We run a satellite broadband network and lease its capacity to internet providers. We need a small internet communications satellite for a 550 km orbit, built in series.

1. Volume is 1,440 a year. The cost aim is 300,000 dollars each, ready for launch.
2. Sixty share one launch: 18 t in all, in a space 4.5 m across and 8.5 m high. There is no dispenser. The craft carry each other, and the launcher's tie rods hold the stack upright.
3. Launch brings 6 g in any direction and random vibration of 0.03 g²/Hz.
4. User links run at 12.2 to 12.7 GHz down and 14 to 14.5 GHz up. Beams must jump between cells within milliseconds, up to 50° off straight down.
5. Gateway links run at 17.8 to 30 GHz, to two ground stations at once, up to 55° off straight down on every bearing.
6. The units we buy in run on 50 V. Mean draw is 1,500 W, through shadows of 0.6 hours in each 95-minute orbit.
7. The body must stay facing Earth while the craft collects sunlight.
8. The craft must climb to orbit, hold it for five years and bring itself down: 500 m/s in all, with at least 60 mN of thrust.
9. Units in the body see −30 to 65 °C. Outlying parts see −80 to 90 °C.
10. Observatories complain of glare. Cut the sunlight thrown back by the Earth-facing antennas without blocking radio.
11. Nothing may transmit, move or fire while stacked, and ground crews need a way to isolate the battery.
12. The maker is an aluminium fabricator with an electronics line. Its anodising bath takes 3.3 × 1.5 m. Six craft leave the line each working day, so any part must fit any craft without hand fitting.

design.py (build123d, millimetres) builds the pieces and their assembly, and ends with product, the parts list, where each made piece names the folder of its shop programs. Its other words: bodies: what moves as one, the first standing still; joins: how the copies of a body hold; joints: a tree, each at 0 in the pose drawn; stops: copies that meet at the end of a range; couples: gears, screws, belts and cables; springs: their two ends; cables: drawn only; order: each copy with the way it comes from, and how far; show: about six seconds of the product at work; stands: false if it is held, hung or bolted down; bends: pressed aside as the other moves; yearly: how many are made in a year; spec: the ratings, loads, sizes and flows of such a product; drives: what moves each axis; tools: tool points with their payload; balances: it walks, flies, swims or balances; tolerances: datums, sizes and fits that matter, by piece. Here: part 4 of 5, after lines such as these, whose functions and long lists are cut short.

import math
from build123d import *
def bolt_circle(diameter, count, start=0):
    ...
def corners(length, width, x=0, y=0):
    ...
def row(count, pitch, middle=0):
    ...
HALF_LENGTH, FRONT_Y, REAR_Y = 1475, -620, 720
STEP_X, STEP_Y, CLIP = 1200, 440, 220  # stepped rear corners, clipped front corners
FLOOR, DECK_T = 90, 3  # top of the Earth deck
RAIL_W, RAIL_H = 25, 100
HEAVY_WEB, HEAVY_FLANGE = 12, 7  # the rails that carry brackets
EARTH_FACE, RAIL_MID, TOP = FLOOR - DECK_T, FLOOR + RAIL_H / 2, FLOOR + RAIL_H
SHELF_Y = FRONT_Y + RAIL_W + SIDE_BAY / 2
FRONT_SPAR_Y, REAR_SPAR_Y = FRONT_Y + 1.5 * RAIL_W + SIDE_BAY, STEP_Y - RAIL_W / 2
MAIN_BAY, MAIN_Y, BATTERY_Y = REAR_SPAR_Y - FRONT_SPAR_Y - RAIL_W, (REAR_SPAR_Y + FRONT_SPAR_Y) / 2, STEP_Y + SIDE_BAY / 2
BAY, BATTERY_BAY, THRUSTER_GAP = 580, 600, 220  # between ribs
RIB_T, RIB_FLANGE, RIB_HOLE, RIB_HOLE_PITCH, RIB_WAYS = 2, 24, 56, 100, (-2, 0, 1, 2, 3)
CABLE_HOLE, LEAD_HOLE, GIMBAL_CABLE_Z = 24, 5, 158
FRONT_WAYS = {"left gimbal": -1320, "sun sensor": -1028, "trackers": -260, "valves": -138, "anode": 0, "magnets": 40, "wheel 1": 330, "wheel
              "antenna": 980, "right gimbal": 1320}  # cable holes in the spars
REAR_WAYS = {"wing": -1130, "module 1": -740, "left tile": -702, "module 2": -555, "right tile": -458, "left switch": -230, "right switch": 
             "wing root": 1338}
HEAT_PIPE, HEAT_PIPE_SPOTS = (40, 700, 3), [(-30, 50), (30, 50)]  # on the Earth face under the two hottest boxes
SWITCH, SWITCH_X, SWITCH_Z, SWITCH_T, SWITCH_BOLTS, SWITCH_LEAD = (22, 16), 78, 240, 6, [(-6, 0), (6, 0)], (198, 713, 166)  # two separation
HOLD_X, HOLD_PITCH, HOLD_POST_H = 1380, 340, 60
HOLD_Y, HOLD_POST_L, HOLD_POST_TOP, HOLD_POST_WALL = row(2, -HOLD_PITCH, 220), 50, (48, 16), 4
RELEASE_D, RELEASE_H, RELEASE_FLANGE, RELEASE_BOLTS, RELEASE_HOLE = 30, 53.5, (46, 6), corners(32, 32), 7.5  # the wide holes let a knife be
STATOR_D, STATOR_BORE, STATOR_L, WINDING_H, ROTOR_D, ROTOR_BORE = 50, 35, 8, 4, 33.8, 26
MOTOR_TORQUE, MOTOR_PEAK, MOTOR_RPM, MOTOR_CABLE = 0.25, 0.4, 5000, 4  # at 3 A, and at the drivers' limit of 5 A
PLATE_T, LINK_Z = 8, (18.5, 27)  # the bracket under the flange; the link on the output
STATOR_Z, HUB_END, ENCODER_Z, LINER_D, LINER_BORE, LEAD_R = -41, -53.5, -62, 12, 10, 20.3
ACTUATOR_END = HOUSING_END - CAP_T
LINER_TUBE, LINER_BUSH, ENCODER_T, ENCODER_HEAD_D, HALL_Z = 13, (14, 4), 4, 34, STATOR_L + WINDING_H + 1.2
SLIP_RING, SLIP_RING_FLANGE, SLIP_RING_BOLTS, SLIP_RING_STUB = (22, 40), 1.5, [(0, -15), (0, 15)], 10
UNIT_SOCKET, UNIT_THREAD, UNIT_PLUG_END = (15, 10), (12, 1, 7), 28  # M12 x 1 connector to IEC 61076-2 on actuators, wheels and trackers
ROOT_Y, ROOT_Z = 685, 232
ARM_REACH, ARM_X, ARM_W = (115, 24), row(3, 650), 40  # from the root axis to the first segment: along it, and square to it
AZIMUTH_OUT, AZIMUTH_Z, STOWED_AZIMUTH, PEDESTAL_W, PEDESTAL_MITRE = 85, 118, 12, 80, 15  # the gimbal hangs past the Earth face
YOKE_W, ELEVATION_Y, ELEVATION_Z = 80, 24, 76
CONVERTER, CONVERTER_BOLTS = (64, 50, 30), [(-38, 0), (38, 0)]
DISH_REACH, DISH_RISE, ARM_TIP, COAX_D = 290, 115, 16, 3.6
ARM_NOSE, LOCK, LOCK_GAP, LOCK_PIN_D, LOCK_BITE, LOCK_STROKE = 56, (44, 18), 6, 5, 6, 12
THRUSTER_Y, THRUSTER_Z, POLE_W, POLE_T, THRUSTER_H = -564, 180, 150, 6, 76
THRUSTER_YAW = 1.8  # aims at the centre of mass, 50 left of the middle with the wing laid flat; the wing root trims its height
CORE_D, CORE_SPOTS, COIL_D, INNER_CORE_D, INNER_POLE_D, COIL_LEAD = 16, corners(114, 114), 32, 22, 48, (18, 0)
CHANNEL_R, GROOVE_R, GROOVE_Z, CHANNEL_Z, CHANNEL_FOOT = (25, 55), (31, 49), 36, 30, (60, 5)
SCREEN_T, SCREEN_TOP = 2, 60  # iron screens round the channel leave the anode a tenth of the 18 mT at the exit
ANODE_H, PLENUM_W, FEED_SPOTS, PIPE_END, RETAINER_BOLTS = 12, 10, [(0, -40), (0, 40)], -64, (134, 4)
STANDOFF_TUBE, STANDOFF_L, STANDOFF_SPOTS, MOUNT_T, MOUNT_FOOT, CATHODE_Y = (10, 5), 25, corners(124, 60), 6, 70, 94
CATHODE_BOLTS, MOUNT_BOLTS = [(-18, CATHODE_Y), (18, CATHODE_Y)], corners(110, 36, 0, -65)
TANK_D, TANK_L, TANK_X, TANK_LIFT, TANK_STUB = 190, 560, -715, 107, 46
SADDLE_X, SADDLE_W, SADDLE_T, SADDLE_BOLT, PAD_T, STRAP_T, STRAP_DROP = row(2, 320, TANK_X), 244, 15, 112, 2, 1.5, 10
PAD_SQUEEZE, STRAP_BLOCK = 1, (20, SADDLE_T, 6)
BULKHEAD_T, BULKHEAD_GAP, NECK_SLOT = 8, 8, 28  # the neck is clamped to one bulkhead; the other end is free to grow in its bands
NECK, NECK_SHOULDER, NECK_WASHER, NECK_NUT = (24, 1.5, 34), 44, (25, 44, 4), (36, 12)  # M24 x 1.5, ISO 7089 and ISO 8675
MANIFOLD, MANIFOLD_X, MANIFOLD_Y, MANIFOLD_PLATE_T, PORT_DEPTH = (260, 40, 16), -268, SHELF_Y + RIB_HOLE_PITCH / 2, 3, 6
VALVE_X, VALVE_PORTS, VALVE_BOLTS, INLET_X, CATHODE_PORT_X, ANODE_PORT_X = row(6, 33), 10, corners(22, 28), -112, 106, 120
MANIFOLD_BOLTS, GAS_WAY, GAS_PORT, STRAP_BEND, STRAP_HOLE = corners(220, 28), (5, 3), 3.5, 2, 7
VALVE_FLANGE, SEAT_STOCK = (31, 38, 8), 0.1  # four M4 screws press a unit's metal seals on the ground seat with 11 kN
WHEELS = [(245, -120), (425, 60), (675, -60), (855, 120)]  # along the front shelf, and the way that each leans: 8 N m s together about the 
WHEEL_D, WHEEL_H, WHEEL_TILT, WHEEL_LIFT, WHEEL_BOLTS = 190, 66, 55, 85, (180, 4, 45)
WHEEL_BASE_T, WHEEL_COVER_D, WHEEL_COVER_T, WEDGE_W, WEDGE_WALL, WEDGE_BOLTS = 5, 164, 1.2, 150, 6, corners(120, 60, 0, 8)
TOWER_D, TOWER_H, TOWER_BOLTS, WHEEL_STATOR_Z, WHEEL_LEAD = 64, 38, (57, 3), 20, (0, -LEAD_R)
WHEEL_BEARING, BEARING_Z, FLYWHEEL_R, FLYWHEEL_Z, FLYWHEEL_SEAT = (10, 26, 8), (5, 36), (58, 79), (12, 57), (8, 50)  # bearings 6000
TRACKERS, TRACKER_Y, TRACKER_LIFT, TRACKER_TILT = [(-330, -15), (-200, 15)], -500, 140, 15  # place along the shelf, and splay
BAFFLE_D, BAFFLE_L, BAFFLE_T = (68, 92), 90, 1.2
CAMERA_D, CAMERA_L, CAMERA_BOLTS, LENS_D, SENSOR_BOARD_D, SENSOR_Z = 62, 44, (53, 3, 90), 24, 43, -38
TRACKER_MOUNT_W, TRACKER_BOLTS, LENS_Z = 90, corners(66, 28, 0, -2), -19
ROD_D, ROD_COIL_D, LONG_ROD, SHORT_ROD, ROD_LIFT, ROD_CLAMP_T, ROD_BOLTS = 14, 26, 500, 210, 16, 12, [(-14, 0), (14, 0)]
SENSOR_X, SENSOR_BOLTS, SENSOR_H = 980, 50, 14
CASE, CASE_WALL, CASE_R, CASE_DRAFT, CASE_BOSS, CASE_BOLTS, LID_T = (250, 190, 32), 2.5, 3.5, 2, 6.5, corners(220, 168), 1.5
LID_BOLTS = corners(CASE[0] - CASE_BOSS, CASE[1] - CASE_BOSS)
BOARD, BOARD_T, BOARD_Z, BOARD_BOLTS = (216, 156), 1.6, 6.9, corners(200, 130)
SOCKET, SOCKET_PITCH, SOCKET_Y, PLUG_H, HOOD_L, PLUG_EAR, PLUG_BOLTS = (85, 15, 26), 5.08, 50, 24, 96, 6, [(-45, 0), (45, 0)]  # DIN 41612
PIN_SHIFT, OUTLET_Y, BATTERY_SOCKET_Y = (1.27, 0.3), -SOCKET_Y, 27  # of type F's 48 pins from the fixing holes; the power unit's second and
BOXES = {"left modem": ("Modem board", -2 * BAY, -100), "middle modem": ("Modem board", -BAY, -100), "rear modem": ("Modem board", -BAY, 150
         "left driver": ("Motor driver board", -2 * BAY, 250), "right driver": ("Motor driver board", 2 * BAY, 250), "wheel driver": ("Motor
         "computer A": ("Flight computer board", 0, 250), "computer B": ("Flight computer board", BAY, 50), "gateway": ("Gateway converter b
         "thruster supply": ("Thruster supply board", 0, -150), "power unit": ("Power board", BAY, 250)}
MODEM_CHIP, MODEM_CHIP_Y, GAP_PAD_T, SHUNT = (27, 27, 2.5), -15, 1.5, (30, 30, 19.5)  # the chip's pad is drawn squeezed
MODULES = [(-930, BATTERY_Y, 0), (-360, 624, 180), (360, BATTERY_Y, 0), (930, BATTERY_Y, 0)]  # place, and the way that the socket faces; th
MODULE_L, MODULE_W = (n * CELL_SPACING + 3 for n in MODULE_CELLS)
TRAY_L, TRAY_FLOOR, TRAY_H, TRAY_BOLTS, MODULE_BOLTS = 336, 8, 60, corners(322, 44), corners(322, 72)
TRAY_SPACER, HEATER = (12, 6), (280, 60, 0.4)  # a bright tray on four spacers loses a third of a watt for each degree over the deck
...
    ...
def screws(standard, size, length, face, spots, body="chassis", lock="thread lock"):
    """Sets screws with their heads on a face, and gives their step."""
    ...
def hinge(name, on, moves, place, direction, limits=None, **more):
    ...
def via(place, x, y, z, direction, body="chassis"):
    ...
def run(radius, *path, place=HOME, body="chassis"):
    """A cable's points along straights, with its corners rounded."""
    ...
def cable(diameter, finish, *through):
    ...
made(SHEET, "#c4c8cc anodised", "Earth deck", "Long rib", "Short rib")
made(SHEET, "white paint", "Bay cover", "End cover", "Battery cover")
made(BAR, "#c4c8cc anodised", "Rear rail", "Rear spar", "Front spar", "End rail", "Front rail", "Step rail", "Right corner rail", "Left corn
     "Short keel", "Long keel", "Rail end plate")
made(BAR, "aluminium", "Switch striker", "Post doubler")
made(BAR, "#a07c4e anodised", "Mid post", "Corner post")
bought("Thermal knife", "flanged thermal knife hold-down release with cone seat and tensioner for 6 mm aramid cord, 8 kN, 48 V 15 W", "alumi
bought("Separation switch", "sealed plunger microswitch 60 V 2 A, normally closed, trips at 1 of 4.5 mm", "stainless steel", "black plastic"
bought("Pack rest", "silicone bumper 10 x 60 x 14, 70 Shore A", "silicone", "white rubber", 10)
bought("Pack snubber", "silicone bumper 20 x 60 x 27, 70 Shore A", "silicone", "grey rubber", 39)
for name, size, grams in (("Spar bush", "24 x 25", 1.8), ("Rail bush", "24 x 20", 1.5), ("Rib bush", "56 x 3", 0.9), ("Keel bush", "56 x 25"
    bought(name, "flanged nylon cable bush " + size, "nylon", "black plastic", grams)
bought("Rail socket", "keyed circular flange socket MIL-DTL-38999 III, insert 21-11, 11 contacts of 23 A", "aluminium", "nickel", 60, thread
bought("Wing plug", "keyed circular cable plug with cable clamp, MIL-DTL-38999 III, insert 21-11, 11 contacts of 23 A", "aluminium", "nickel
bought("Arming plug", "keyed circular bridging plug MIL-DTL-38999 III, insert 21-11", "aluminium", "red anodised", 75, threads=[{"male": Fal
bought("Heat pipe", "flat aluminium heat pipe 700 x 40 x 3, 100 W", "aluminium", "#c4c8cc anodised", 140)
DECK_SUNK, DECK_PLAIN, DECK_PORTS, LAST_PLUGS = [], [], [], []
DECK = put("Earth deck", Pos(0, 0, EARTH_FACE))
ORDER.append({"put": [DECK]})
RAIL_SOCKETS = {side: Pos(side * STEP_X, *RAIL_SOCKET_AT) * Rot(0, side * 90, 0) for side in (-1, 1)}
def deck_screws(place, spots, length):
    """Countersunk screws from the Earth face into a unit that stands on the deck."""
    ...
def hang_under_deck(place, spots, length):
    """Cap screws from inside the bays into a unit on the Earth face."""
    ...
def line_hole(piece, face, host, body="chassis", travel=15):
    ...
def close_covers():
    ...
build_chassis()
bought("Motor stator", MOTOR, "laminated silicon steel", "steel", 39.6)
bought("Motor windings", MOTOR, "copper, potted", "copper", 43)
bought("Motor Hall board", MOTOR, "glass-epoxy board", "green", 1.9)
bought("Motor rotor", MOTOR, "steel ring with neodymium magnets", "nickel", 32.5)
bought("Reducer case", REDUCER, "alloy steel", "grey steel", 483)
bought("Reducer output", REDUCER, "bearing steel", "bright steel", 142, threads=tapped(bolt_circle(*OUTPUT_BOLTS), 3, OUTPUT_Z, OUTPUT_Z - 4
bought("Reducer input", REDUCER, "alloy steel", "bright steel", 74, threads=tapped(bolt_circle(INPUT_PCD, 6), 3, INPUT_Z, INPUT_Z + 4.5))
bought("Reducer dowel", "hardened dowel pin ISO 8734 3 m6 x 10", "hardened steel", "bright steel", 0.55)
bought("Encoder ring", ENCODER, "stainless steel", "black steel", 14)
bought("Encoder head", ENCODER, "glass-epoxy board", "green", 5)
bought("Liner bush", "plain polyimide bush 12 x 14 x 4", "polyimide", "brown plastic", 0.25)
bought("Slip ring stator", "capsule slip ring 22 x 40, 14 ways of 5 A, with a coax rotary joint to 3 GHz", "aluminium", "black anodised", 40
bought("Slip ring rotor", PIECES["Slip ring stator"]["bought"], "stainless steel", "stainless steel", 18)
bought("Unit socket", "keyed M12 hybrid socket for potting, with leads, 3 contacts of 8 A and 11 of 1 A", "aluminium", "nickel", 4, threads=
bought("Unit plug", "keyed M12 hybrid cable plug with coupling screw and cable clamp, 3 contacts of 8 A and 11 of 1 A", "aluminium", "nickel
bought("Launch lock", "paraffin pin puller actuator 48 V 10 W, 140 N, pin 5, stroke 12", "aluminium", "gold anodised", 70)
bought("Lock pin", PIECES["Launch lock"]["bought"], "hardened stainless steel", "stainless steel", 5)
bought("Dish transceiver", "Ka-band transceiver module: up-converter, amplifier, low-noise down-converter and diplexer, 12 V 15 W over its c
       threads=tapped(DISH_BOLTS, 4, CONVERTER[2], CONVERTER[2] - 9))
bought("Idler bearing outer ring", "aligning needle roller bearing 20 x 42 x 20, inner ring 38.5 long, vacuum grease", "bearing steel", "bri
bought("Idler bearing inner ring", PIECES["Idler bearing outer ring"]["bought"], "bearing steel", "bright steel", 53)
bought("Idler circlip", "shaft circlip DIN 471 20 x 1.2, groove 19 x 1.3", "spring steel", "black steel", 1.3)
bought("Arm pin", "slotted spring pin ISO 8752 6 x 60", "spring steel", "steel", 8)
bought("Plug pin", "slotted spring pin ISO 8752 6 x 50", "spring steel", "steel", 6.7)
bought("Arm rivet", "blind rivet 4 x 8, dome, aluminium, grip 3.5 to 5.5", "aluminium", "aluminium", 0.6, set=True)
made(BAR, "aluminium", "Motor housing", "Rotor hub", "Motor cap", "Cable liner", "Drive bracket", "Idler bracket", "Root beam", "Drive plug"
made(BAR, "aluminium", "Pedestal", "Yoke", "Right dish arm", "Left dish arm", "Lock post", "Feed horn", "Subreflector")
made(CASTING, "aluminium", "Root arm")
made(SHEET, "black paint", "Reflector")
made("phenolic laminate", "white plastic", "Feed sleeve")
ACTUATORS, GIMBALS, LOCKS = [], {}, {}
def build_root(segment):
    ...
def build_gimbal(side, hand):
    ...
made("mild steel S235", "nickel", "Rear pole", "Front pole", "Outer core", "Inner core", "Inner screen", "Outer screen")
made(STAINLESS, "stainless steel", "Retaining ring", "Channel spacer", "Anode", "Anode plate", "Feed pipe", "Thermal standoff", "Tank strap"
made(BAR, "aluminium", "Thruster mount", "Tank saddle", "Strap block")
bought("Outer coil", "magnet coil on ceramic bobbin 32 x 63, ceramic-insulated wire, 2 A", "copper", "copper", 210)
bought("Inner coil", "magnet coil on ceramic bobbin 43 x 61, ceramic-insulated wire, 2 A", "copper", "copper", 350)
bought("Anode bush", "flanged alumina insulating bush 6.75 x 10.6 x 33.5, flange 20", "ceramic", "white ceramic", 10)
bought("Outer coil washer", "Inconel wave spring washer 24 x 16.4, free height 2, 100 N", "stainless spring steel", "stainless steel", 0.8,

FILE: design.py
bought("Inner coil washer", "Inconel wave spring washer 30 x 22.4, free height 2, 150 N", "stainless spring steel", "stainless steel", 1.2, flexible=True)
bought("Discharge channel", "boron nitride ceramic discharge channel 98/62", "ceramic", "white ceramic", 415)
bought("Gas isolator", "ceramic gas line isolator 1 kV with flow orifice, 6.35 compression end and weld end", "stainless steel", "white ceramic", 30)
bought("Anode terminal", "ceramic-sleeved high-voltage terminal 1 kV 10 A, 6.35 compression end", "stainless steel", "white ceramic", 32)
bought("Hollow cathode", "lanthanum hexaboride hollow cathode 5 A with heater, keeper and flow orifice, insulated from its flange and gas line", "stainless steel", "grey steel", 260, threads=tapped([(x, 0) for x, y in CATHODE_BOLTS], 4, -STANDOFF_L, 7 - STANDOFF_L))
bought("Krypton tank", "carbon-wrapped pressure tank 11.5 l, 300 bar, M24 x 1.5 mounting neck, stainless stub, filled with 10 kg of krypton", "stainless steel stub, carbon on aluminium", "black plastic", 15500,
       threads=[{"male": True, "d": NECK[0], "pitch": NECK[1], "from": [0, 0, TANK_L / 2 + BULKHEAD_GAP + BULKHEAD_T], "to": [0, 0, TANK_L / 2 + NECK[2]]}])
bought("Tank pad", "firm silicone foam band 190 x 15 x 3", "silicone foam", "#b08a40 rubber", 16)
bought("Neck washer", "plain washer ISO 7089 24", "stainless steel", "stainless steel", 32)
bought("Neck nut", "thin nut ISO 8675 M24 x 1.5, drilled for lock wire", "stainless steel", "stainless steel", 62, threads=[{"male": False, "d": NECK[0], "pitch": NECK[1], "from": [0, 0, 0], "to": [0, 0, NECK_NUT[1]]}])
GAS_UNITS = {"Fill valve": ("fill and drain valve 300 bar", 60), "Pressure transducer": ("pressure transducer 400 bar", 80), "Gas filter": ("gas filter 2 micron, 300 bar", 70),
             "Latch valve": ("latching isolation valve 300 bar, two coils 48 V", 140), "Gas regulator": ("pressure regulator 300 to 2.5 bar", 190), "Flow valve": ("proportional flow valve 48 V, 0 to 6 mg/s", 120)}
for name, (sold_as, grams) in GAS_UNITS.items():
    bought(name, f"surface-mount {sold_as}, with metal seals", "stainless steel", "stainless steel", grams)
THRUSTER_FOOT = Pos(0, THRUSTER_Y) * Rot(0, 0, THRUSTER_YAW)
THRUSTER = THRUSTER_FOOT * Pos(0, 0, THRUSTER_Z) * Rot(90, 0, 0)
GAS_PANEL = Pos(MANIFOLD_X, MANIFOLD_Y, FLOOR + MANIFOLD_PLATE_T)


def build_propulsion():
    # The thruster runs at 300 C: nothing in it is glued, and its screws are wired
    place, behind, wired = THRUSTER, THRUSTER * Rot(0, 180, 0), {"lock": "lock wire"}
    rear, inner = put("Rear pole", place), put("Inner core", place)
    cores, coils, washers = ([put(piece, place * Pos(*spot)) for spot in CORE_SPOTS] for piece in ("Outer core", "Outer coil", "Outer coil washer"))
    anode = put("Anode", place * Pos(0, 0, GROOVE_Z))
    pipes = [join("weld", put("Feed pipe", place * Pos(*spot)), anode) for spot in FEED_SPOTS]
    isolators = [join("crimp", put(piece, place * Pos(*spot)), pipe) for piece, spot, pipe in zip(("Anode terminal", "Gas isolator"), FEED_SPOTS, pipes)]
    clamp, cathode, mount = place * Pos(0, 0, CHANNEL_Z + CHANNEL_FOOT[1] + SCREEN_T), put("Hollow cathode", place * Pos(0, CATHODE_Y)), behind * Pos(0, 0, STANDOFF_L + MOUNT_T)
    steps = [{"put": [rear]}, *group("inner pole", [{"put": [inner]}, *[step(put(piece, place), place, -Z, 80) for piece in ("Inner coil washer", "Inner coil", "Inner screen")]], place), step(cores, place),
             screws("ISO4762", 6, 16, behind, [(0, 0), *CORE_SPOTS], **wired), step(coils, place), step(washers, place), step(put("Channel spacer", place), place), step(put("Discharge channel", place), place),
             step(put("Outer screen", place), place), step(put("Retaining ring", clamp), place), screws("ISO4762", 4, 40, clamp * Pos(0, 0, 3), bolt_circle(*RETAINER_BOLTS), **wired),
             *group("anode", [{"put": [anode]}, step(pipes, place, -Z, 20), step(join("weld", put("Anode plate", place * Pos(0, 0, GROOVE_Z + ANODE_H)), anode), place)], place),
             step([put("Anode bush", place * Pos(*spot)) for spot in FEED_SPOTS], place, -Z, 50), step(isolators, place, -Z, 20),
             step(put("Front pole", place * Pos(0, 0, THRUSTER_H - POLE_T)), place), screws("ISO4762", 6, 16, place * Pos(0, 0, THRUSTER_H), CORE_SPOTS, **wired),
             step([put("Thermal standoff", place * Pos(*spot)) for spot in STANDOFF_SPOTS], place, -Z), step(put("Thruster mount", place), place, -Z),
             screws("ISO4762", 4, 40, mount, STANDOFF_SPOTS, **wired), step(cathode, place), screws("ISO4762", 4, 12, mount, CATHODE_BOLTS, **wired)]
    ORDER.extend([*group("thruster", steps, travel=250), deck_screws(THRUSTER_FOOT, [(x, -z) for x, z in MOUNT_BOLTS], 10)])
    block = put("Gas manifold", GAS_PANEL)
    panel = [{"put": [block]}, step(join("braze", put("Manifold plate", GAS_PANEL * Pos(0, 0, -MANIFOLD_PLATE_T)), block), HOME, -Z)]
    ORDER.extend([*group("gas panel", panel), deck_screws(GAS_PANEL, MANIFOLD_BOLTS, 10)])
    saddles = [Pos(x - SADDLE_T / 2, SHELF_Y, TANK_Z) * Location(Plane.YZ) for x in SADDLE_X]
    tank = put("Krypton tank", Pos(TANK_X, SHELF_Y, TANK_Z) * ALONG_X)
    pads = [step(join("glue", put("Tank pad", seat), tank), HOME, X * side, 200) for seat, side in zip(saddles, (-1, 1))]
    neck = Pos(TANK_X + TANK_L / 2 + BULKHEAD_GAP + BULKHEAD_T, SHELF_Y, TANK_Z) * ALONG_X
    on_neck = [{"put": [put(piece, neck * Pos(0, 0, z))], "path": [point(HOME, 32 - z), point(HOME, 0, 30, 150)]} for piece, z in (("Neck washer", 0), ("Neck nut", NECK_WASHER[2]))]
    feet, strap_bolts = Pos(0, 0, TANK_Z - STRAP_DROP), [(x, y) for x in SADDLE_X for y in row(2, 2 * SADDLE_BOLT, SHELF_Y)]
    ORDER.extend([step([put("Tank saddle", seat) for seat in saddles]), deck_screws(HOME, [(x, y) for x in SADDLE_X for y in row(2, 136, SHELF_Y)], 10),
                  *group("tank", [{"put": [tank]}, *pads]), *on_neck, step([put("Tank strap", seat) for seat in saddles]),
                  step([put("Strap block", feet * Pos(*spot) * Rot(0, 0, 90)) for spot in strap_bolts]), screws("ISO4762", 6, 16, feet * Pos(0, 0, STRAP_BLOCK[2]), strap_bolts)])
    for name, path, end in (("Tank line", TANK_LINE, tank), ("Anode line", ANODE_LINE, isolators[1]), ("Cathode line", CATHODE_LINE, cathode)):
        ORDER.append(step(join("weld", put(name, Pos(*path[0])), block, end)))
    for name, x in zip(GAS_UNITS, VALVE_X):  # after the welds, which would spoil their seats
        seat = GAS_PANEL * Pos(x, 0, MANIFOLD[2])
        ORDER.extend([step(put(name, seat)), screws("ISO4762", 4, 16, seat * Pos(0, 0, VALVE_FLANGE[2]), VALVE_BOLTS)])


build_propulsion()


# Attitude control
made(BAR, "aluminium", "Wheel wedge", "Wheel base", "Bearing cap", "Flywheel", "Tracker mount", "Tracker body", "Rod block", "Rod foot")
made("stainless steel 303", "stainless steel", "Wheel shaft")
made(SHEET, "polished aluminium", "Wheel cover", "Tracker cap")
made(SHEET, "white paint", "Tracker baffle", inside="black paint")
made("mild steel S235", "nickel", "Long rod core", "Short rod core")
made("FR4", "green", "Sensor board")
bought("Bearing inner ring", "hybrid deep-groove ball bearing 10 x 26 x 8, C4, ceramic balls, vacuum grease", "bearing steel", "bright steel", 6)
bought("Bearing outer ring", PIECES["Bearing inner ring"]["bought"], "bearing steel", "bright steel", 10)
bought("Preload washer", "nested wave spring washer 24 x 21, free height 2, 50 N", "spring steel", "steel", 0.6, flexible=True)
bought("Flywheel washer", "large washer ISO 7093 M4", "stainless steel", "stainless steel", 0.8)
bought("Tracker lens", "radiation-hard objective lens 25 mm f/1.4, barrel 24, with a focusing ring that locks", "glass", "black anodised", 55)
bought("Long rod coil", "solenoid coil on tube 26 x 460, 48 V 0.15 A", "copper", "copper", 900)
bought("Short rod coil", "solenoid coil on tube 26 x 175, 48 V 0.15 A", "copper", "copper", 340)
bought("Navigation antenna", "active GPS L1 patch antenna", "aluminium", "white plastic", 45)
bought("Sun sensor", "sun sensor with magnetometer, 12 V, two analogue outputs and CAN", "aluminium", "gold anodised", 40)
WHEEL_FEET = [Pos(x, SHELF_Y, FLOOR) * Rot(0, 0, turn) for x, turn in WHEELS]
TRACKER_FEET = [Pos(x, TRACKER_Y, FLOOR) * Rot(0, 0, turn) for x, turn in TRACKERS]
LYING_RODS, STANDING_ROD = [Pos(BAY, -280, FLOOR) * Rot(0, 0, 90), Pos(-220, MAIN_Y, FLOOR)], Pos(SENSOR_X + 10, -420, FLOOR)


def build_wheel(name, foot):
    place, body = foot * WHEEL_SEAT, name + " rotor"
    motor, top = place * Pos(0, 0, WHEEL_STATOR_Z + STATOR_L) * FLIP * Rot(0, 0, 90), place * Pos(0, 0, FLYWHEEL_Z[1])
    base, shaft = put("Wheel base", place), put("Wheel shaft", place, body)
    stator = [join("glue", put("Motor stator", motor), base), put("Motor windings", motor), put("Motor Hall board", motor)]
    rotor = join("glue", put("Motor rotor", motor, body), shaft)
    lower, upper = ([join("press", put("Bearing inner ring", place * Pos(0, 0, z), body), shaft), put("Bearing outer ring", place * Pos(0, 0, z))] for z in BEARING_Z)
    socket = place * Pos(*WHEEL_LEAD) * FLIP  # under the motor's Hall board
    works = [{"put": [base]}, line_hole("Unit socket", socket, base), step(stator, place),
             *group(body, [{"put": [shaft]}, step(rotor, place), step(lower, place, -Z), step(upper, place)], place),
             step(put("Preload washer", place * Pos(0, 0, BEARING_Z[1] + WHEEL_BEARING[2])), place), step(put("Bearing cap", place), place),
             screws("ISO4762", 3, 8, place * Pos(0, 0, TOWER_H + 3), bolt_circle(*TOWER_BOLTS)), step(join("press", put("Flywheel", place, body), shaft), place),
             step(put("Flywheel washer", top, body), place), screws("ISO4762", 4, 8, top * Pos(0, 0, 1), [(0, 0)], body)]
    steps = [{"put": [put("Wheel wedge", foot)]}, *group(name + " works", works, place),
             step(put("Wheel cover", place * Pos(0, 0, WHEEL_H) * FLIP), place), screws("ISO4762", 4, 12, place * Pos(0, 0, WHEEL_BASE_T + WHEEL_COVER_T), bolt_circle(*WHEEL_BOLTS))]
    steps.append({"put": [put("Unit plug", socket)], "path": [[10 * v for v in way(socket, Z)], [WEDGE_W * v for v in way(foot, X)]]})
    ORDER.extend([*group(name, steps, travel=200), deck_screws(foot, WEDGE_BOLTS, 10)])
    hinge(name, "chassis", body, place, Z)
    DRIVES.append({"joint": name, "by": [stator[0], rotor], "rated": MOTOR_TORQUE, "peak": MOTOR_PEAK, "speed": 6 * MOTOR_RPM, "brake": False})


def build_tracker(name, foot):
    place = foot * TRACKER_SEAT
    body, back = put("Tracker body", place), place * Pos(0, 0, -MOUNT_T - CAMERA_L) * FLIP
    steps = [{"put": [body]}, step(join("glue", put("Sensor board", place * Pos(0, 0, SENSOR_Z - BOARD_T)), body), place, -Z), step(join("glue", put("Tracker lens", place), body), place),
             step(cap := put("Tracker cap", back), back), screws("ISO4762", 3, 8, back * Pos(0, 0, 2), bolt_circle(*CAMERA_BOLTS)),
             line_hole("Unit socket", back * Pos(0, 0, 2), cap), step(put("Unit plug", back * Pos(0, 0, 2)), back), step(put("Tracker mount", foot), place),
             step(put("Tracker baffle", place * Pos(0, 0, BAFFLE_T)), place), screws("ISO4762", 3, 12, place * Pos(0, 0, BAFFLE_T), bolt_circle(*CAMERA_BOLTS))]
    ORDER.extend([*group(name, steps, foot * Rot(TRACKER_TILT, 0, 0), Z, 250), deck_screws(foot, TRACKER_BOLTS, 10)])


def build_rods_and_sensors():
    for foot in LYING_RODS:
        axis = foot * Pos(0, LONG_ROD / 2, ROD_LIFT) * Rot(90, 0, 0)
        core = put("Long rod core", axis)
        steps = [{"put": [core]}, step(join("glue", put("Long rod coil", axis), core), axis, Z, LONG_ROD)]
        steps += [step(join("glue", put("Rod block", axis * Pos(0, 0, z)), core), axis, Z * side, 20) for z, side in ((0, -1), (LONG_ROD - ROD_CLAMP_T, 1))]
        ORDER.extend([*group(core, steps), deck_screws(foot, [(x, y) for x, _ in ROD_BOLTS for y in row(2, LONG_ROD - ROD_CLAMP_T)], 10)])
    core = put("Short rod core", STANDING_ROD * Pos(0, 0, 1))
    steps = [{"put": [core]}, step(join("glue", put("Short rod coil", STANDING_ROD), core), travel=SHORT_ROD), step(join("glue", put("Rod foot", STANDING_ROD), core), HOME, -Z)]
    ORDER.extend([*group(core, steps), deck_screws(STANDING_ROD, ROD_BOLTS, 10)])
    for side, name in ((1, "Navigation antenna"), (-1, "Sun sensor")):
        seat = Pos(side * SENSOR_X, FRONT_Y + RAIL_W / 2, TOP)
        ORDER.extend([step(put(name, seat)), screws("ISO7380", 4, 8, seat * Pos(0, 0, 4), [(x, 0) for x in row(2, SENSOR_BOLTS)])])


for k, foot in enumerate(WHEEL_FEET, 1):
    build_wheel(f"reaction wheel {k}", foot)
for k, foot in enumerate(TRACKER_FEET, 1):
    build_tracker(f"star tracker {k}", foot)
build_rods_and_sensors()


# Avionics, battery, arrays and visors
made("aluminium A380", "black paint", "Avionics case")
made(BAR, "aluminium", "Battery tray", "Heat spreader", "Heat shunt")
made("FR4", "green", "Array board", *sorted({board for board, x, y in BOXES.values()}))
made(SHEET, "black anodised", "Avionics lid", "Power lid", "Shield grid", "Visor catch")
made("PC", "black plastic", "Radome")
made("foam", "black foam", "Right visor", "Left visor")
made("phenolic laminate", "black plastic", "Right visor skin", "Left visor skin")
for name, contacts in (("Box", "type F, 48 ways of 6 A"), ("Radio", "type M, 24 ways of 2 A, 2 power contacts of 20 A and 6 coax contacts to 3 GHz"), ("Power", "type M, 24 ways of 2 A and 8 power contacts of 40 A"),
                       ("Gateway", "type M, 24 ways of 2 A and 8 coax contacts to 3 GHz"), ("Battery", "type M, 8 power contacts of 40 A and 24 ways of 2 A")):
    bought(name + " socket", f"DIN 41612 board socket, {contacts}, brass M2.5 inserts", "PBT", "grey plastic", 35, threads=tapped(PLUG_BOLTS, 2.5, SOCKET[2], SOCKET[2] - 6) + tapped(PLUG_BOLTS, 2.5, 0, 6))
    bought(name + " plug", f"DIN 41612 crimp plug with hood and cable clamps, {contacts}", "PBT", "black plastic", 70)
SOCKETS = {**dict.fromkeys(("Motor driver board", "Thruster supply board"), {"Box": SOCKET_Y}), "Power board": {"Power": SOCKET_Y, "Battery": BATTERY_SOCKET_Y, "Box": OUTLET_Y},
           **dict.fromkeys(("Modem board", "Flight computer board"), {"Radio": SOCKET_Y}), "Gateway converter board": {"Gateway": SOCKET_Y}}
bought("Modem chip", "modem and packet router chip, BGA 676, 12 W", "epoxy", "black plastic", 5)
bought("Gap pad", "self-adhesive thermal pad 27 x 27 x 2, 6 W/mK", "silicone", "grey rubber", 4)
bought("Board thermal pad", "liquid two-part thermal gap filler that cures in place, 91 ml, 3 W/mK", "silicone", "grey rubber", 240)
bought("Power thermal pad", "liquid two-part thermal gap filler that cures in place, 81 ml, 6 W/mK", "silicone", "grey rubber", 265)
bought("Battery module", "lithium-ion battery module 14S4P 21700, 50 V 16 Ah, 800 Wh, with 25 A fuse, protection board that bars charging under 0 C, isolator with enable input and thermistors", "steel", "#3f7fbf plastic", 4400)
bought("Battery heater", "polyimide film heater 48 V 20 W with thermostat and thermal fuse", "polyimide", "#c77b1e plastic", 8)
bought("Tray spacer", "glass-epoxy insulating spacer 12 x 4.5 x 6", "glass-epoxy laminate", "#b9c27a plastic", 1.1)
bought("Array connector", "keyed latching board header JST BM10B-GHS-TBT with hold-down tabs, 10 ways of 1 A, with its cable plug", "nylon", "white plastic", 0.8)
bought("Array coax jack", "surface-mount MMCX jack to 6 GHz, with its snap-on cable plug", "brass", "gold", 1.4)
bought("Command antenna", "command and telemetry patch antenna 80 x 80", "aluminium", "white plastic", 110, threads=tapped([(-30, 0), (30, 0)], 4, 0, 8.5))
bought("Visor hinge base", "spring hinge with 90 degree stop, 0.1 N m", "aluminium", "aluminium", 45, threads=tapped(VISOR_BOLTS, 4, VISOR_Z - EARTH_FACE, VISOR_Z - EARTH_FACE + 9))
bought("Visor hinge leaf", PIECES["Visor hinge base"]["bought"], "aluminium", "aluminium", 14)
bought("Pin puller", "shape-memory pin puller actuator 48 V, 20 N, stroke 12", "aluminium", "gold anodised", 40, threads=tapped(PULLER_BOLTS, 4, VISOR_Z - EARTH_FACE, VISOR_Z - EARTH_FACE + 9))
bought("Puller pin", PIECES["Pin puller"]["bought"], "stainless steel", "stainless steel", 1.3)
bought("Visor rest", "silicone foam bumper 40 x 20 x 15.5", "silicone foam", "black rubber", 4)
EARTHWARD = Pos(0, 0, EARTH_FACE) * FLIP
VISOR_AXIS = Pos(0, VISOR_Y, VISOR_Z) * FLIP
TRAY_SEATS = [Pos(x, y, FLOOR + TRAY_SPACER[1]) * Rot(0, 0, turn) for x, y, turn in MODULES]


def build_box(name, piece, x, y):
    place, power = Pos(x, y, FLOOR), piece == "Power board"
    board, rim = put(piece, place * Pos(0, 0, BOARD_Z)), place * Pos(0, 0, CASE[2])
    cover = put("Power lid" if power else "Avionics lid", rim)
    soldered, closing, plugged = [], [step(cover)], []
    for kind, along in SOCKETS[piece].items():
        seat = place * Pos(0, along, BOARD_Z + BOARD_T)
        soldered += [step(join("solder", put(kind + " socket", seat), board)), screws("ISO4762", 2.5, 6, seat * Pos(0, 0, -BOARD_T) * FLIP, PLUG_BOLTS)]
        plugged += [step(put(kind + " plug", seat * Pos(0, 0, SOCKET[2]))), screws("ISO4762", 2.5, 10, seat * Pos(0, 0, SOCKET[2] + PLUG_EAR), PLUG_BOLTS)]
    if piece == "Modem board":  # no air: the chip's heat goes through a pad and a block into the lid
        spot = place * Pos(0, MODEM_CHIP_Y, BOARD_Z + BOARD_T)
        chip = join("solder", put("Modem chip", spot), board)
        soldered += [step(chip), step(join("glue", put("Gap pad", spot * Pos(0, 0, MODEM_CHIP[2])), chip))]
        closing = group(cover, [{"put": [cover]}, step(join("glue", put("Heat shunt", rim * Pos(0, MODEM_CHIP_Y)), cover), HOME, -Z)])
    steps = [{"put": [case := put("Avionics case", place)]}, step(join("glue", put("Power thermal pad" if power else "Board thermal pad", place * Pos(0, 0, CASE_WALL)), case)),
             *group(board, [{"put": [board]}, *soldered]), screws("ISO4762", 3, 8, place * Pos(0, 0, BOARD_Z + BOARD_T), BOARD_BOLTS),
             *closing, screws("ISO7380", 3, 8, rim * Pos(0, 0, LID_T), LID_BOLTS)]
    ORDER.extend([*group(name, steps), deck_screws(place, CASE_BOLTS, 10), *plugged])
    if power or piece == "Thruster supply board":
        ORDER.append(step([join("glue", put("Heat pipe", Pos(x, y) * Pos(*spot) * EARTHWARD), DECK) for spot in HEAT_PIPE_SPOTS], EARTHWARD))


def build_battery(place):
    tray = put("Battery tray", place)
    under = [put("Battery heater", place), *[put("Tray spacer", place * Pos(*spot, -TRAY_SPACER[1])) for spot in TRAY_BOLTS]]
    ORDER.extend([*group(tray, [{"put": [tray]}, step([join("glue", copy, tray) for copy in under], HOME, -Z)]), deck_screws(place, TRAY_BOLTS, 16),
                  step(put("Battery module", place * Pos(0, 0, TRAY_FLOOR))), screws("ISO4762", 4, 12, place * Pos(0, 0, TRAY_FLOOR + 6), MODULE_BOLTS)])

def build_array(x, y):
    place = Pos(x, y) * EARTHWARD
    spreader = put("Heat spreader", place)
    steps = [{"put": [spreader]}]
    for spot in TILE_SPOTS:
        seat = place * Pos(*spot, SPREADER_T)
        chip_side = seat * Pos(0, 0, GRID_T + TILE_T) * FLIP
        grid = join("glue", put("Shield grid", seat), spreader)
        board = join("glue", put("Array board", chip_side), grid)
        plugs = [join("solder", put(piece, chip_side * Pos(along, 0, TILE_T)), board) for piece, along in (("Array connector", TILE_PLUG_X), ("Array coax jack", TILE_JACK_X))]
        steps += [step(grid, place), *group(board, [{"put": [board]}, step(plugs)], place)]
        DECK_PORTS.append(tuple(at(seat))[:2])
    DECK_PLAIN.append(tuple(at(place, *ARRAY_VENT))[:2])
    steps.append(step(join("glue", put("Radome", place * Pos(0, 0, SPREADER_T)), spreader), place))  # an elastic silicone bond, whose thickness isn't drawn
    ORDER.extend([*group(spreader, steps, place), hang_under_deck(place, ARRAY_BOLTS, 10)])


def build_visor(hand):
    name, pins = hand + " visor", [f"{hand} visor pin {k}" for k in (1, 2)]
    foam = put(hand.title() + " visor", VISOR_AXIS * Pos(0, 0, -VISOR_CORE / 2), name)
    inner, outer = (join("glue", put(hand.title() + " visor skin", VISOR_AXIS * Pos(0, 0, z), name), foam) for z in (-VISOR_T / 2, VISOR_CORE / 2))
    rests = [join("glue", put("Visor rest", Pos(x, VISOR_Y - depth + 15) * EARTHWARD), DECK) for x, depth in VISOR_LATCHES[hand]]
    ORDER.append(step(rests, EARTHWARD))
    BENDS.extend([rest, layer] for rest in rests for layer in (inner, foam))
    for x in VISOR_HINGE_X[hand]:
        seat = VISOR_AXIS * Pos(x, 0)
        spring_hinge = [put("Visor hinge base", seat), join("glue", put("Visor hinge leaf", seat, name), inner)]
        ORDER.extend([step(spring_hinge, seat), hang_under_deck(seat, VISOR_BOLTS, 10)])
    ORDER.extend(group(name, [{"put": [foam]}, step(inner, VISOR_AXIS, -Z), step(outer, VISOR_AXIS)], VISOR_AXIS))
    for pin, spot in zip(pins, VISOR_LATCHES[hand]):
        edge = VISOR_AXIS * Pos(*spot)
        seat, catch = edge * Pos(0, PULLER_GAP), join("glue", put("Visor catch", edge * Pos(0, -VISOR_CATCH[1] / 2, VISOR_T / 2), name), outer)
        puller = [put("Pin puller", seat), put("Puller pin", seat, pin)]
        ORDER.extend([step(catch, edge), step(puller, seat), hang_under_deck(seat, PULLER_BOLTS, 10)])
        DECK_PLAIN.append(tuple(at(seat, 0, PULLER_LEAD))[:2])
        JOINTS.append({"name": pin, "type": "slide", "on": "chassis", "moves": pin, "at": point(seat, 0, 6, PULLER_PIN_Z), "axis": way(seat, Y), "range": [0, PULLER_STROKE]})
        DRIVES.append({"joint": pin, "by": puller, "rated": 20, "peak": 20, "speed": 40, "brake": False})
    hinge(name, "chassis", name, VISOR_AXIS * Pos(VISOR_HINGE_X[hand][0], 0), X, [0, 90], after=dict.fromkeys(pins, PULLER_STROKE), holds_by=spring_hinge)  # held by the hinge's own spring and stop, not by friction


for name, box in BOXES.items():
    build_box(name, *box)
for seat in TRAY_SEATS:
    build_battery(seat)
for x, y in ARRAYS.values():
    build_array(x, y)
ORDER.extend([step(put("Command antenna", Pos(*COMMAND_ANTENNA) * EARTHWARD), EARTHWARD), hang_under_deck(Pos(*COMMAND_ANTENNA), [(-30, 0), (30, 0)], 10)])
DECK_PORTS.append(COMMAND_ANTENNA)
for hand in VISORS:
    build_visor(hand)


close_covers()
build_gimbal(1, "right")
build_gimbal(-1, "left")


# Wing: springs open the folds, a damper on each holds it to 3 degrees a second, and rope loops keep every second segment parallel
made(PROFILE, "#16204f anodised", "Side bar", "Wing spar", "Root spar", "Batten")
made(PROFILE, "aluminium", "Tip bar")
made(SHEET, "aluminium", "Tip lug")  # tip bar and lug are masked from the dye
made(SHEET, "#16204f anodised", "Magnet finger")
made(BAR, "aluminium", "Fork leaf", "Eye leaf", "Sync pulley")
made(BAR, "dark grey anodised", "Stack bushing", "Cord anchor")  # hard anodised, so that they neither fret nor weld cold
bought("Wing film", "colourless polyimide film 0.2, with a clear silica coating on both faces, cut to 2732 x 680", "polyimide", "clear", 528)
made(STAINLESS, "stainless steel", "Hinge pin")
made("stainless spring steel 301", "stainless steel", "Fold spring")
made("stainless spring steel 301", "stainless steel", "Latch pawl", flexible=True)
bought("Cell blanket", "solar cell strings, 90 bifacial silicon cells 72 x 120, covered, 50 V 170 W, with bypass and blocking diodes", "silicon", "#1b2a72 plastic", 860)
bought("Cord socket", "potted end socket, head 18, of a 6 mm aramid cord that breaks at 28 kN", "hardened stainless steel", "stainless steel", 14)
bought("Leaf pin", "hardened dowel pin ISO 8734 3 m6 x 8", "hardened stainless steel", "stainless steel", 0.44)
bought("Hinge bush", "flanged plain bush 5 x 7 x 5, flange 11, plastic", "filled pa6 with solid lubricant", "dark grey plastic", 0.22)
bought("Wing bush", "flanged nylon cable bush 5 x 25", "nylon", "black plastic", 0.2)
bought("Pawl rivet", "blind rivet 3.2 x 5, dome, stainless steel, grip 1 to 3", "stainless steel", "stainless steel", 0.6, set=True)
bought("Turnbuckle", "miniature turnbuckle M2.5 with swaged ends and lock nuts, for 1 mm wire rope, 10 of travel", "stainless steel", "stainless steel", 2.6)
bought("Edge guard", "nylon edge channel 80 x 16 for 7 mm", "nylon", "white plastic", 2.8)
for name, size, grams in (("Cell cushion", "1200 x 6 x 8", 11), ("Film cushion", "2700 x 6 x 0.8", 4), ("Spar cushion", "1200 x 6 x 2", 4)):
    bought(name, "self-adhesive silicone foam strip " + size, "silicone foam", "white rubber", grams)
bought("Damper case", "viscous rotary hinge damper 15 x 32, 10 N m s/rad, 1.5 N m, floating hub with bore 4, torque peg", "aluminium", "black anodised", 20)
bought("Damper hub", PIECES["Damper case"]["bought"], "stainless steel", "stainless steel", 4)
bought("Reed switch", "reed switch 24 x 6 x 6, 100 V 0.5 A", "epoxy", "black plastic", 2)
bought("Switch magnet", "samarium-cobalt bar magnet 20 x 6 x 3", "samarium cobalt", "nickel", 3)

ROOT = Pos(0, ROOT_Y, ROOT_Z) * Rot(180 - ROOT_ANGLE, 0, 0)
SEGMENT = {1: ROOT * Pos(0, *ARM_REACH)}


def sense(k):
    return 1 if k % 2 else -1


for k in range(1, SEGMENTS):
    offset = sense(k) * PACK_PITCH / 2
    SEGMENT[k + 1] = SEGMENT[k] * Pos(0, SEGMENT_L, -offset) * Rot(sense(k) * (FOLD_ANGLE - 180), 0, 0) * Pos(0, 0, offset)


def lower_end(k, x=0):
    """On the fold's axis: Y runs into the segment, which lies on the -Z side."""
    return SEGMENT[k] * Pos(x, 0, sense(k) * PACK_PITCH / 2) * Rot(0, 90 - 90 * sense(k), 0)


def upper_end(k, x=0):
    return SEGMENT[k] * Pos(x, SEGMENT_L, -sense(k) * PACK_PITCH / 2) * (FLIP if k % 2 else Rot(0, 0, 180))


LEAVES, PAWLS, HUBS = {}, {}, {}


def build_segment(k):
    # Hinge bushes are sold oversize and drawn as fitted
    place, body = SEGMENT[k], f"segment {k}"
    middle, lengthwise, back = place * Pos(0, SEGMENT_L / 2, 0), Rot(0, 0, 90), (PACK_PITCH + FRAME_T) / 2
    batten = put("Batten", middle * lengthwise, body)
    spars = [join("weld", put("Root spar" if (k, end) == (1, -1) else "Wing spar", middle * Pos(0, end * (FRAME_L - SPAR_W) / 2, 0), body), batten) for end in (-1, 1)]
    bars = {side: join("weld", put("Side bar", middle * Pos(side * HINGE_X, 0, 0) * Rot(0, 0, 90 * sense(k)), body), *spars) for side in (-1, 1)}
    steps = [{"put": [batten]}, step(spars, place, Z, 20), step(list(bars.values()), place, Z, 20)]
    if k == SEGMENTS:
        tip = join("weld", put("Tip bar", middle * Pos(0, (FRAME_L + TIP_BAR_W) / 2, 0), body), spars[1])
        steps += [step(tip, place, Y, 20), step(join("weld", put("Tip lug", middle * Pos(0, FRAME_L / 2 + TIP_BAR_W, -1.5), body), tip), place, Y, 20)]
    for side, bar in bars.items():
        piece = "Fork leaf" if side == sense(k) else "Eye leaf"
        ends = [(k - 1, lower_end(k, side * HINGE_X), piece)] * (k > 1)
        for fold, end, piece in ends + [(k, upper_end(k, side * HINGE_X), piece)] * (k < SEGMENTS):
            leaf = LEAVES[fold, k, side] = join("glue", put(piece, end, body), bar)
            steps += [step(leaf, end, -Y, 40), step(join("press", put("Leaf pin", end * Pos(0, LEAF_PIN_Y, FRAME_T - back), body), leaf), end, Z, 12)]
            for turn in (90, -90) * (piece == "Eye leaf"):
                seat = end * Rot(0, turn, 0) * Pos(0, 0, EYE_W / 2)
                steps.append(step(join("press", put("Hinge bush", seat, body), leaf), seat, Z, 20))
            if piece == "Fork leaf":
                face = end * Pos(0, 0, -back) * Rot(0, 180, 0)
                PAWLS[fold, side] = put("Latch pawl", face, body)
                steps += [step(PAWLS[fold, side], face, Z, 10), step([put("Pawl rivet", face * Pos(x, y, PAWL_T), body) for x, y in PAWL_RIVETS], face, Z, 10)]
        for y in BUSHING_Y:
            seat = middle * Pos(side * HINGE_X, y, 0) * (FLIP if k % 2 else HOME)  # every cone points up the pack
            bushing = join("glue", put("Stack bushing" if k < SEGMENTS else "Cord anchor", seat, body), bar)
            steps.append(step(bushing, seat, Z, 15))
            if k == SEGMENTS:
                steps.append(step(join("glue", put("Cord socket", seat, body), bushing), seat, Z, 35))
                cable(CORD_D, "yellow fabric", *[via(seat, 0, 0, PACK_PITCH / 2 - CORD_SOCKET[2] - stub, -Z, body) for stub in (0, 10)])
        edge = middle * Rot(0, 0, 90 - 90 * side) * Pos(WING_W / 2, 0)
        steps.append(step([join("glue", put("Edge guard", edge * Pos(0, y), body), bar) for y in GUARD_Y], edge, X, 20))
    if k % 2 == 0:
        for end, spar, neighbour in [(lower_end(k, DAMPER_X), spars[0], k - 1)] + [(upper_end(k, DAMPER_X), spars[1], k + 1)] * (k < SEGMENTS):
            HUBS[min(k, neighbour)] = hub = put("Damper hub", end, f"segment {neighbour}")
            steps.append(step([join("glue", put("Damper case", end, body), spar), hub], end, -Y, 40))
    for spar, end in list(zip(spars, (-1, 1)))[:1 + (k < SEGMENTS)]:
        for x in [x for x in WING_CABLE_X if k + (end > 0) <= WING_PAIRS[abs(x)][-1]] + [REED_LEAD_X] * ((k, end) == (1, -1)):
            steps.append(line_hole("Wing bush", middle * Pos(x, end * FRAME_L / 2) * Rot(-90 * end, 0, 0), spar, body, SPAR_W + 5))
    steps.append(line_hole("Wing bush", middle * Pos(SPAR_W / 2, SERIES_LINK_Y) * ALONG_X, batten, body, SPAR_W + 5))
    halves, spar_y = row(2, (SPAR_L + SPAR_W) / 2), row(2, FRAME_L - SPAR_W)
    film = join("glue", put("Wing film", middle * Pos(0, 0, -FRAME_T / 2 - FILM_T), body), batten, *spars, *bars.values())
    cells = [join("glue", put("Cell blanket", middle * Pos(x, 0, -FRAME_T / 2), body), film) for x in halves]
    behind = [join("glue", put("Film cushion", middle * Pos(0, y, -FRAME_T / 2 - FILM_T) * FLIP, body), film) for y in ROW_GAP_Y + spar_y]
    between = [join("glue", put("Cell cushion", middle * Pos(x, y, -FRAME_T / 2), body), film) for x in halves for y in ROW_GAP_Y]
    if k % 2 == 0 and k < SEGMENTS:
        between += [join("glue", put("Spar cushion", middle * Pos(x, y, FRAME_T / 2), body), spar) for x in halves for y, spar in zip(spar_y, spars)]
    steps += [step(film, place, -Z, 130), step(cells, place, Z, 20), step(behind, place, -Z, 20), step(between, place, Z, 20)]
    if k == 1:
        steps.append(step(join("glue", put("Reed switch", upper_end(1, REED_X) * Pos(0, REED_Y, 3 - back), body), spars[1]), place, Z, 10))
    if k == 2:
        seat = lower_end(2, REED_X) * Pos(0, 0, -back)
        finger = join("glue", put("Magnet finger", seat * Pos(0, 0, -FINGER_T), body), spars[0])
        steps += [step(finger, seat, -Z, 10), step(join("glue", put("Switch magnet", seat * Pos(0, -REED_Y), body), finger), seat, Z, 10)]
    return steps


def build_fold(k):
    """Hangs segment k + 1 on segment k."""
    name, lower, upper, axis = f"fold {k}", f"segment {k}", f"segment {k + 1}", upper_end(k)
    hinge(name, lower, upper, axis, X, [-FOLD_ANGLE, FOLD_OPEN - FOLD_ANGLE])
    for side in (-1, 1):
        seat = upper_end(k, side * SPRING_X)
        ORDER.append(step(spring := put("Fold spring", seat, lower), seat, -Y, 45))
        SPRINGS.append({"copy": spring, "from": [lower, point(seat, SPRING_SPAN / 2, SPRING_LEG, -PACK_PITCH / 2)], "to": [upper, point(seat * Rot(FOLD_ANGLE, 0, 0), -SPRING_SPAN / 2, SPRING_LEG, PACK_PITCH / 2)]})
    ORDER.extend(group(upper, build_segment(k + 1), SEGMENT[k + 1], Y, 60))
    for side in (-1, 1):
        owner, loop = (k, k + 1) if side == sense(k) else (k + 1, k)  # the pin is fast in one segment, and its rope runs along the other
        body, head = f"segment {owner}", SEGMENT[k] * Pos(side * PIN_HEAD_X, SEGMENT_L, -sense(k) * PACK_PITCH / 2) * Rot(0, side * 90, 0)
        seat = Plane(head * (FLIP if outer_lane(loop) else Pos(0, 0, -PULLEY_L)))
        to_stop = Plane(SEGMENT[loop] * Rot(sense(loop) * ROPE_STOP + 180 * (loop - k), 0, 0)).y_dir
        pin = join("press", put("Hinge pin", head, body), LEAVES[k, owner, side], *[HUBS[k]] * (side > 0))
        pulley = join("press", put("Sync pulley", Plane(seat.origin, to_stop, seat.z_dir).location, body), pin)
        ORDER.extend(group(pin, [{"put": [pin]}, step(pulley, head, -Z, PIN_L + 5)], head, Z, PIN_L + 5))
        if k == 1:
            BENDS.append([PAWLS[k, side], LEAVES[k, loop, side]])
    STOPS.extend({"joint": name, "at": at, "between": [LEAVES[k, k, 1], LEAVES[k, k + 1, 1]]} for at in (-FOLD_ANGLE, FOLD_OPEN - FOLD_ANGLE))
    if k == 1:  # the pulleys beside the first and the last segment only space their pins
        return
    x = -sense(k) * (PIN_HEAD_X - (PULLEY_W / 2 if outer_lane(k) else PULLEY_L - PULLEY_W / 2))
    loop = SEGMENT[k] * Pos(x, 0, sense(k) * PACK_PITCH / 2) * Rot(math.degrees(math.atan2(-sense(k) * PACK_PITCH, SEGMENT_L)), 0, 0)
    far, stop, radius = loop * Pos(0, math.hypot(SEGMENT_L, PACK_PITCH), 0), Rot(sense(k) * ROPE_STOP, 0, 0), PULLEY_D / 2
    for strand in (-1, 1):  # both strands end in swaged stops in the two neighbouring segments' pulleys; their turnbuckles set the timing and 60 N of tension
        ORDER.append(step(put("Turnbuckle", loop * Pos(0, SEGMENT_L / 2, strand * radius) * Rot(90, 0, 0), lower), loop, Z * strand, 20))
        cable(ROPE_D, "stainless steel", via(loop * stop, 0, -radius, 0, Z * strand, f"segment {k - 1}"), via(loop, 0, 0, strand * radius, Y, lower),
              via(far, 0, 0, strand * radius, Y, lower), via(far * stop, 0, radius, 0, -Z * strand, upper))
    COUPLES.append({"follows": name, "drive": f"fold {k - 1}", "ratio": 1, "cable": True})


def outer_lane(k):
    """Neighbouring loops of one edge lie in two lanes, so that their pulleys pass each other in the pack."""
    return (k - 1) // 2 % 2


# The root beam runs in two bearings 2.4 m apart: the reducer's own, which locates it, and the idler's.
# The wing has 1220 kg m2 about its root and no weight: 1 degree a second in 30 s asks 1.4 N m with its swing, cables 2, drag and thrust 0.2, and the folds' latching 6.6.
made(BAR, "aluminium", "Idler housing")
build_root(build_segment(1))
for k in range(1, SEGMENTS):
    build_fold(k)
ORDER.extend(LAST_PLUGS)


# Harness
def shape(diameter, *path, **frame):
    return run(BEND_RATIO * diameter, *path, **frame)


def lead(diameter, *path, finish="white plastic"):
    cable(diameter, finish, shape(diameter, *path))


def port(box, x, face, y=SOCKET_Y):
    """Where a cable leaves a box's plug, on its front (-1) or rear (1) face."""
    return BOXES[box][1] + x, BOXES[box][2] + y + face * (SOCKET[1] + 1) / 2, LOW


def outlet(x, face):
    return port("power unit", x, face, OUTLET_Y)


def front_way(name, aside=0):
    return FRONT_WAYS[name] + aside, FRONT_SPAR_Y - RAIL_W, LOW


def rear_way(name, aside=0):
    return REAR_WAYS[name] + aside, REAR_SPAR_Y - RAIL_W, LOW


def hole_lane(hole, lane):
    return MAIN_Y + hole * RIB_HOLE_PITCH + lane * LANE_PITCH


def onto(start, y, toward, z=HIGH):
    x, start_y, start_z = start
    return [start, (x, y - math.copysign(JOG, y - start_y), start_z), (x + math.copysign(JOG, toward), y, z)]


def across(start, y, end, z=HIGH):
    if start[0] == end[0]:
        return [start, end]
    return onto(start, y, end[0] - start[0], z) + onto(end, y, start[0] - end[0], z)[::-1]


def riser(x, y, z, lane, end):
    return [(x, y, z), *across((x, y, LOW), lane, end)]


def wire_power():
    terminal, film, hood = MODULE_L / 2 + 1.5, -HEATER[2] - THIN_LEAD_D / 2, FLOOR + BOARD_Z + BOARD_T + SOCKET[2] + PLUG_H
    for k, (seat, lane, pin) in enumerate(zip(TRAY_SEATS, (2, 1, 3, 2), (-28, -36, -20, 36)), 1):  # over the wing's plug, and down into the battery's
        (x, y, _), spar, (end_x, end_y, _), lane_y = at(seat, terminal), rear_way(f"module {k}"), port("power unit", pin, 0, BATTERY_SOCKET_Y), hole_lane(3, lane)
        back = math.copysign(2 * JOG, spar[0] - end_x)
        ramp = [spar] if spar[0] == end_x else [*onto(spar, lane_y, -back), (end_x + 2 * back, lane_y, HIGH), (end_x + back, lane_y, OVERHEAD)]
        lead(LOOM_D, (x, y, LOW), (spar[0], y, LOW), *ramp, (end_x, lane_y, OVERHEAD), (end_x, end_y, OVERHEAD), (end_x, end_y, hood), finish="orange plastic")
        lead(THIN_LEAD_D, *[at(seat, along, -12, z) for along, z in ((HEATER[0] / 2 - 5, film), (terminal + 26, film), (terminal + 26, 24), (terminal, 24))])
    x, y, z = SWITCH_LEAD
    for side, spar, lane, pin in ((-1, rear_way("left switch"), -2.3, 10), (1, rear_way("right switch"), -1.9, 18)):
        lead(THIN_LEAD_D, (side * (SWITCH_X + SWITCH[0] / 2), REAR_Y - SWITCH_T / 2, SWITCH_Z), (side * 110, y, SWITCH_Z), (side * 150, y, TOP + 12), (side * x, y, TOP + 12), (side * x, y, z), (side * x, 510, z),
             (spar[0], 460, LOW), *across(spar, hole_lane(3, lane), port("power unit", pin, 1), HIGH + TIER))
    spar, socket = rear_way("module 4", 7), at(RAIL_SOCKETS[1], 0, 0, -HEAVY_WEB)
    lead(MOTOR_CABLE, socket, (spar[0], socket.Y, socket.Z), *across(spar, hole_lane(3, 0), port("power unit", 30, 1)))
    for pin, lane, box, far_pin, far_face in ((40, 1, "right driver", -40, -1), (-20, 1, "computer A", 40, -1), (-30, 0, "left driver", 30, -1), (-40, -1, "rear modem", 0, 1)):
        lead(LOOM_D, *across(outlet(pin, 1), hole_lane(2, lane), port(box, far_pin, far_face)))
    lead(LOOM_D, outlet(0, -1), port("computer B", 0, 1))
    for first, second in (("computer A", "gateway"), ("gateway", "thruster supply"), ("rear modem", "middle modem"), ("left driver", "left modem"), ("right driver", "right modem")):
        lead(LOOM_D, port(first, 0, -1), port(second, 0, 1))
    for pin, lane, x, box, far_pin in ((-30, 0, 132, "thruster supply", 28), (-15, -1, 132 + LANE_PITCH, "thruster supply", 38), (30, 0, BAY + 100, "wheel driver", 0)):
        between = (x, MAIN_Y, LOW)
        lead(LOOM_D, *across(outlet(pin, -1), hole_lane(1, lane), between), *across(between, hole_lane(-1, lane), port(box, far_pin, 1)), finish="orange plastic")


def wire_payload():
    for box, (x, y) in ARRAYS.items():
        for tile_x, tile_y in corners(TILE_PITCH, TILE_PITCH, x, y):
            face, behind_spar = math.copysign(1, tile_y - BOXES[box][2]), tile_y > STEP_Y
            end = port(box, math.copysign(24 if behind_spar else 38, tile_x - x), face)
            for diameter, along, high, aside, z, finish in ((MOTOR_CABLE, TILE_PLUG_X, TILE_PLUG[2], -2, LOW, "white plastic"), (THIN_COAX_D, TILE_JACK_X, TILE_JACK[1], 3, LOW + TIER, "brown plastic")):
                lead(diameter, (tile_x + along, tile_y, EARTH_FACE - SPREADER_T - GRID_T + high), (tile_x + along, tile_y, z), *[(tile_x + aside, REAR_SPAR_Y - RAIL_W, z)] * behind_spar,
                     (end[0] + aside, end[1] + face * 25, z), (end[0] + aside, end[1], z), finish=finish)
    for start, lane, end in ((("left modem", 10, 1), -2, ("gateway", -22, -1)), (("right modem", -10, 1), -2, ("gateway", 10, -1)), (("rear modem", 12, -1), 2, ("gateway", -10, -1)),
                             (("middle modem", 12, 1), 0, ("gateway", -41, -1))):
        lead(COAX_D, *across(port(*start), hole_lane(0, lane), port(*end)), finish="brown plastic")
    lead(COAX_D, *riser(*COMMAND_ANTENNA, EARTH_FACE + 15, hole_lane(0, 0), port("gateway", 20, -1)), finish="brown plastic")
    for side, hand in ((1, "right"), (-1, "left")):
        for (x, depth), lane, pin in zip(VISOR_LATCHES[hand], (2, 1), (-20, -30) if side > 0 else (20, 10)):
            lead(LEAD_D, *riser(x, VISOR_Y - depth - PULLER_GAP - PULLER_LEAD, EARTH_FACE, hole_lane(1, lane), port(hand + " driver", pin, -1)))
        for y, face in zip(HOLD_Y, (1, -1)):
            knife = [(side * (HOLD_X - RELEASE_D / 2 - out), y, FLOOR + HOLD_POST_H + 15) for out in (0, 30)]
            lead(LEAD_D, *knife, (side * (HOLD_X - 100), y, HIGH), *onto(port(hand + " driver", side * 20, face), y, side)[::-1])

def wire_gimbal(side, hand):
    base, azimuth, elevation, yoke, dish = GIMBALS[side]
    x, hole, plug, stator, rotor = FRONT_WAYS[hand + " gimbal"], AZIMUTH_Z - GIMBAL_CABLE_Z, ACTUATOR_END - UNIT_PLUG_END, ACTUATOR_END - SLIP_RING[1], ACTUATOR_END + SLIP_RING_STUB

    def inboard(up, lane, end, *top):
        """From the box out through spar, corner rail and pedestal, and up beside the azimuth actuator."""
        outside = [(0, AZIMUTH_OUT + 50, hole - up), (0, 55 + up, hole - up), (0, 55 + up, top[0][2]), *top]
        return [*across(end, lane, (x + up, FRONT_SPAR_Y + 70, LOW)), *[(x, FRONT_SPAR_Y + y, RAIL_MID + up) for y in (RAIL_W, -RAIL_W - 10)], *[at(base, *p) for p in outside]]

    lead(MOTOR_CABLE, *inboard(6, hole_lane(2, 0), port(hand + " driver", side * 40, -1), (LEAD_R, 0, plug - 18), (LEAD_R, 0, plug)))
    lead(MOTOR_CABLE, *inboard(0, hole_lane(2, -1), port(hand + " driver", side * 30, -1), (0, SLIP_RING[0] / 2, stator + 5)))
    lead(COAX_D, *inboard(-6, hole_lane(0, 1), port("gateway", side * 35, -1), (0, SLIP_RING[0] / 2, stator + 12)), finish="brown plastic")
    seat, under = ELEVATION_Y + PLATE_T, LINK_Z[1] + 13
    cable(MOTOR_CABLE, "white plastic", shape(MOTOR_CABLE, (2.2, 0, rotor), (2.2, 0, under), (LEAD_R, seat + plug - 15, under), (LEAD_R, seat + plug - 15, ELEVATION_Z), (LEAD_R, seat + plug, ELEVATION_Z), place=azimuth, body=yoke))
    cable(COAX_D, "brown plastic", shape(COAX_D, (-2.2, 0, rotor), (-2.2, 0, under), (0, seat + stator + 6, under), (0, seat + stator + 6, ELEVATION_Z - SLIP_RING[0] / 2), place=azimuth, body=yoke))
    beside, socket = LINK_Z[1] + 3, DISH_RISE + CONVERTER[2] / 2
    along_arm = [(0, 0, rotor), (0, 0, under), (70, 168, beside), (170, 164, beside), (225, socket, under), (DISH_REACH - CONVERTER[0] / 2, socket, under)]
    cable(COAX_D, "brown plastic", shape(COAX_D, *[(-side * u, v, w) for u, v, w in along_arm], place=elevation, body=dish))
    spar = (*front_way("antenna" if side > 0 else "sun sensor", 8 if side > 0 else 1)[:2], RAIL_MID)
    tail, bend = (at(LOCKS[side], -LOCK[0] / 2 - out, 0, LOCK[1] / 2) for out in (0, 30))
    lead(LEAD_D, tail, bend, (spar[0], spar[1] - 20, RAIL_MID), *across(spar, hole_lane(0, 4), port(hand + " driver", side * 10, -1)))


def wire_attitude():
    for k, (foot, out, lane, pin) in enumerate(zip(WHEEL_FEET, (-1, 1, -1, 1), (-3, -3.3, -3.3, -3), (-30, -15, 30, 40)), 1):
        lead(MOTOR_CABLE, *[at(foot * WHEEL_SEAT, *WHEEL_LEAD, z) for z in (0, WHEEL_STATOR_Z + STATOR_L - HALL_Z)])
        plug, corner = (at(WHEEL_SEAT, *WHEEL_LEAD, -UNIT_PLUG_END - z) for z in (0, 14))
        spar, end = front_way(f"wheel {k}"), port("wheel driver", pin, -1)
        lead(MOTOR_CABLE, *[at(foot, *p) for p in (plug, corner, corner + X * out * 85)], *across(spar, hole_lane(lane, 0), end))
    cap = -MOUNT_T - CAMERA_L - 2
    for foot, side, lane, box in zip(TRACKER_FEET, (-1, 1), (hole_lane(2, -2), hole_lane(0, -1)), ("computer A", "computer B")):
        x, y, z = front_way("trackers", 3 * side)
        lead(THIN_LEAD_D, *[at(foot * TRACKER_SEAT, 0, 0, back) for back in (SENSOR_Z - BOARD_T, cap)])
        lead(MOTOR_CABLE, *[at(foot * TRACKER_SEAT, 0, 0, cap - UNIT_PLUG_END - back) for back in (0, 15)], *across((x, y - 8, z), lane, port(box, -30, -1)))
    lead(LEAD_D, *across(port("computer B", -40, 1), hole_lane(1, 1), port("computer A", -15, -1)), finish="brown plastic")
    for foot, along, lane, pin in zip(LYING_RODS, (170, -150), (0, -1), (-42, 5)):
        lead(LEAD_D, *riser(*at(foot, 0, along, ROD_LIFT + ROD_COIL_D / 2 - 1), hole_lane(-2, lane), port("wheel driver", pin, -1)))
    x, y, z = at(STANDING_ROD, 0, ROD_COIL_D / 2 - 1)
    lead(LEAD_D, (x, y, LOW), (x, y + 15, LOW), *across(front_way("antenna", 4), hole_lane(1, -4), port("right driver", -10, -1)))
    rail, z = FRONT_Y + RAIL_W - 0.5, TOP + SENSOR_H / 2
    x = SENSOR_X - 8
    lead(LEAD_D, (x, rail, z), (x, rail + 20, z), (x, rail + 70, LOW), (x, y + 15, LOW), *across(front_way("antenna", -4), hole_lane(0, -1), port("computer B", 30, -1)), finish="brown plastic")
    spar = front_way("sun sensor", 4)
    lead(LEAD_D, (-SENSOR_X, rail, z), (-SENSOR_X, rail + 14, z), (spar[0], rail + 14, z), (spar[0], rail + 60, LOW), *across(spar, hole_lane(1, 0), port("computer A", -40, -1)))
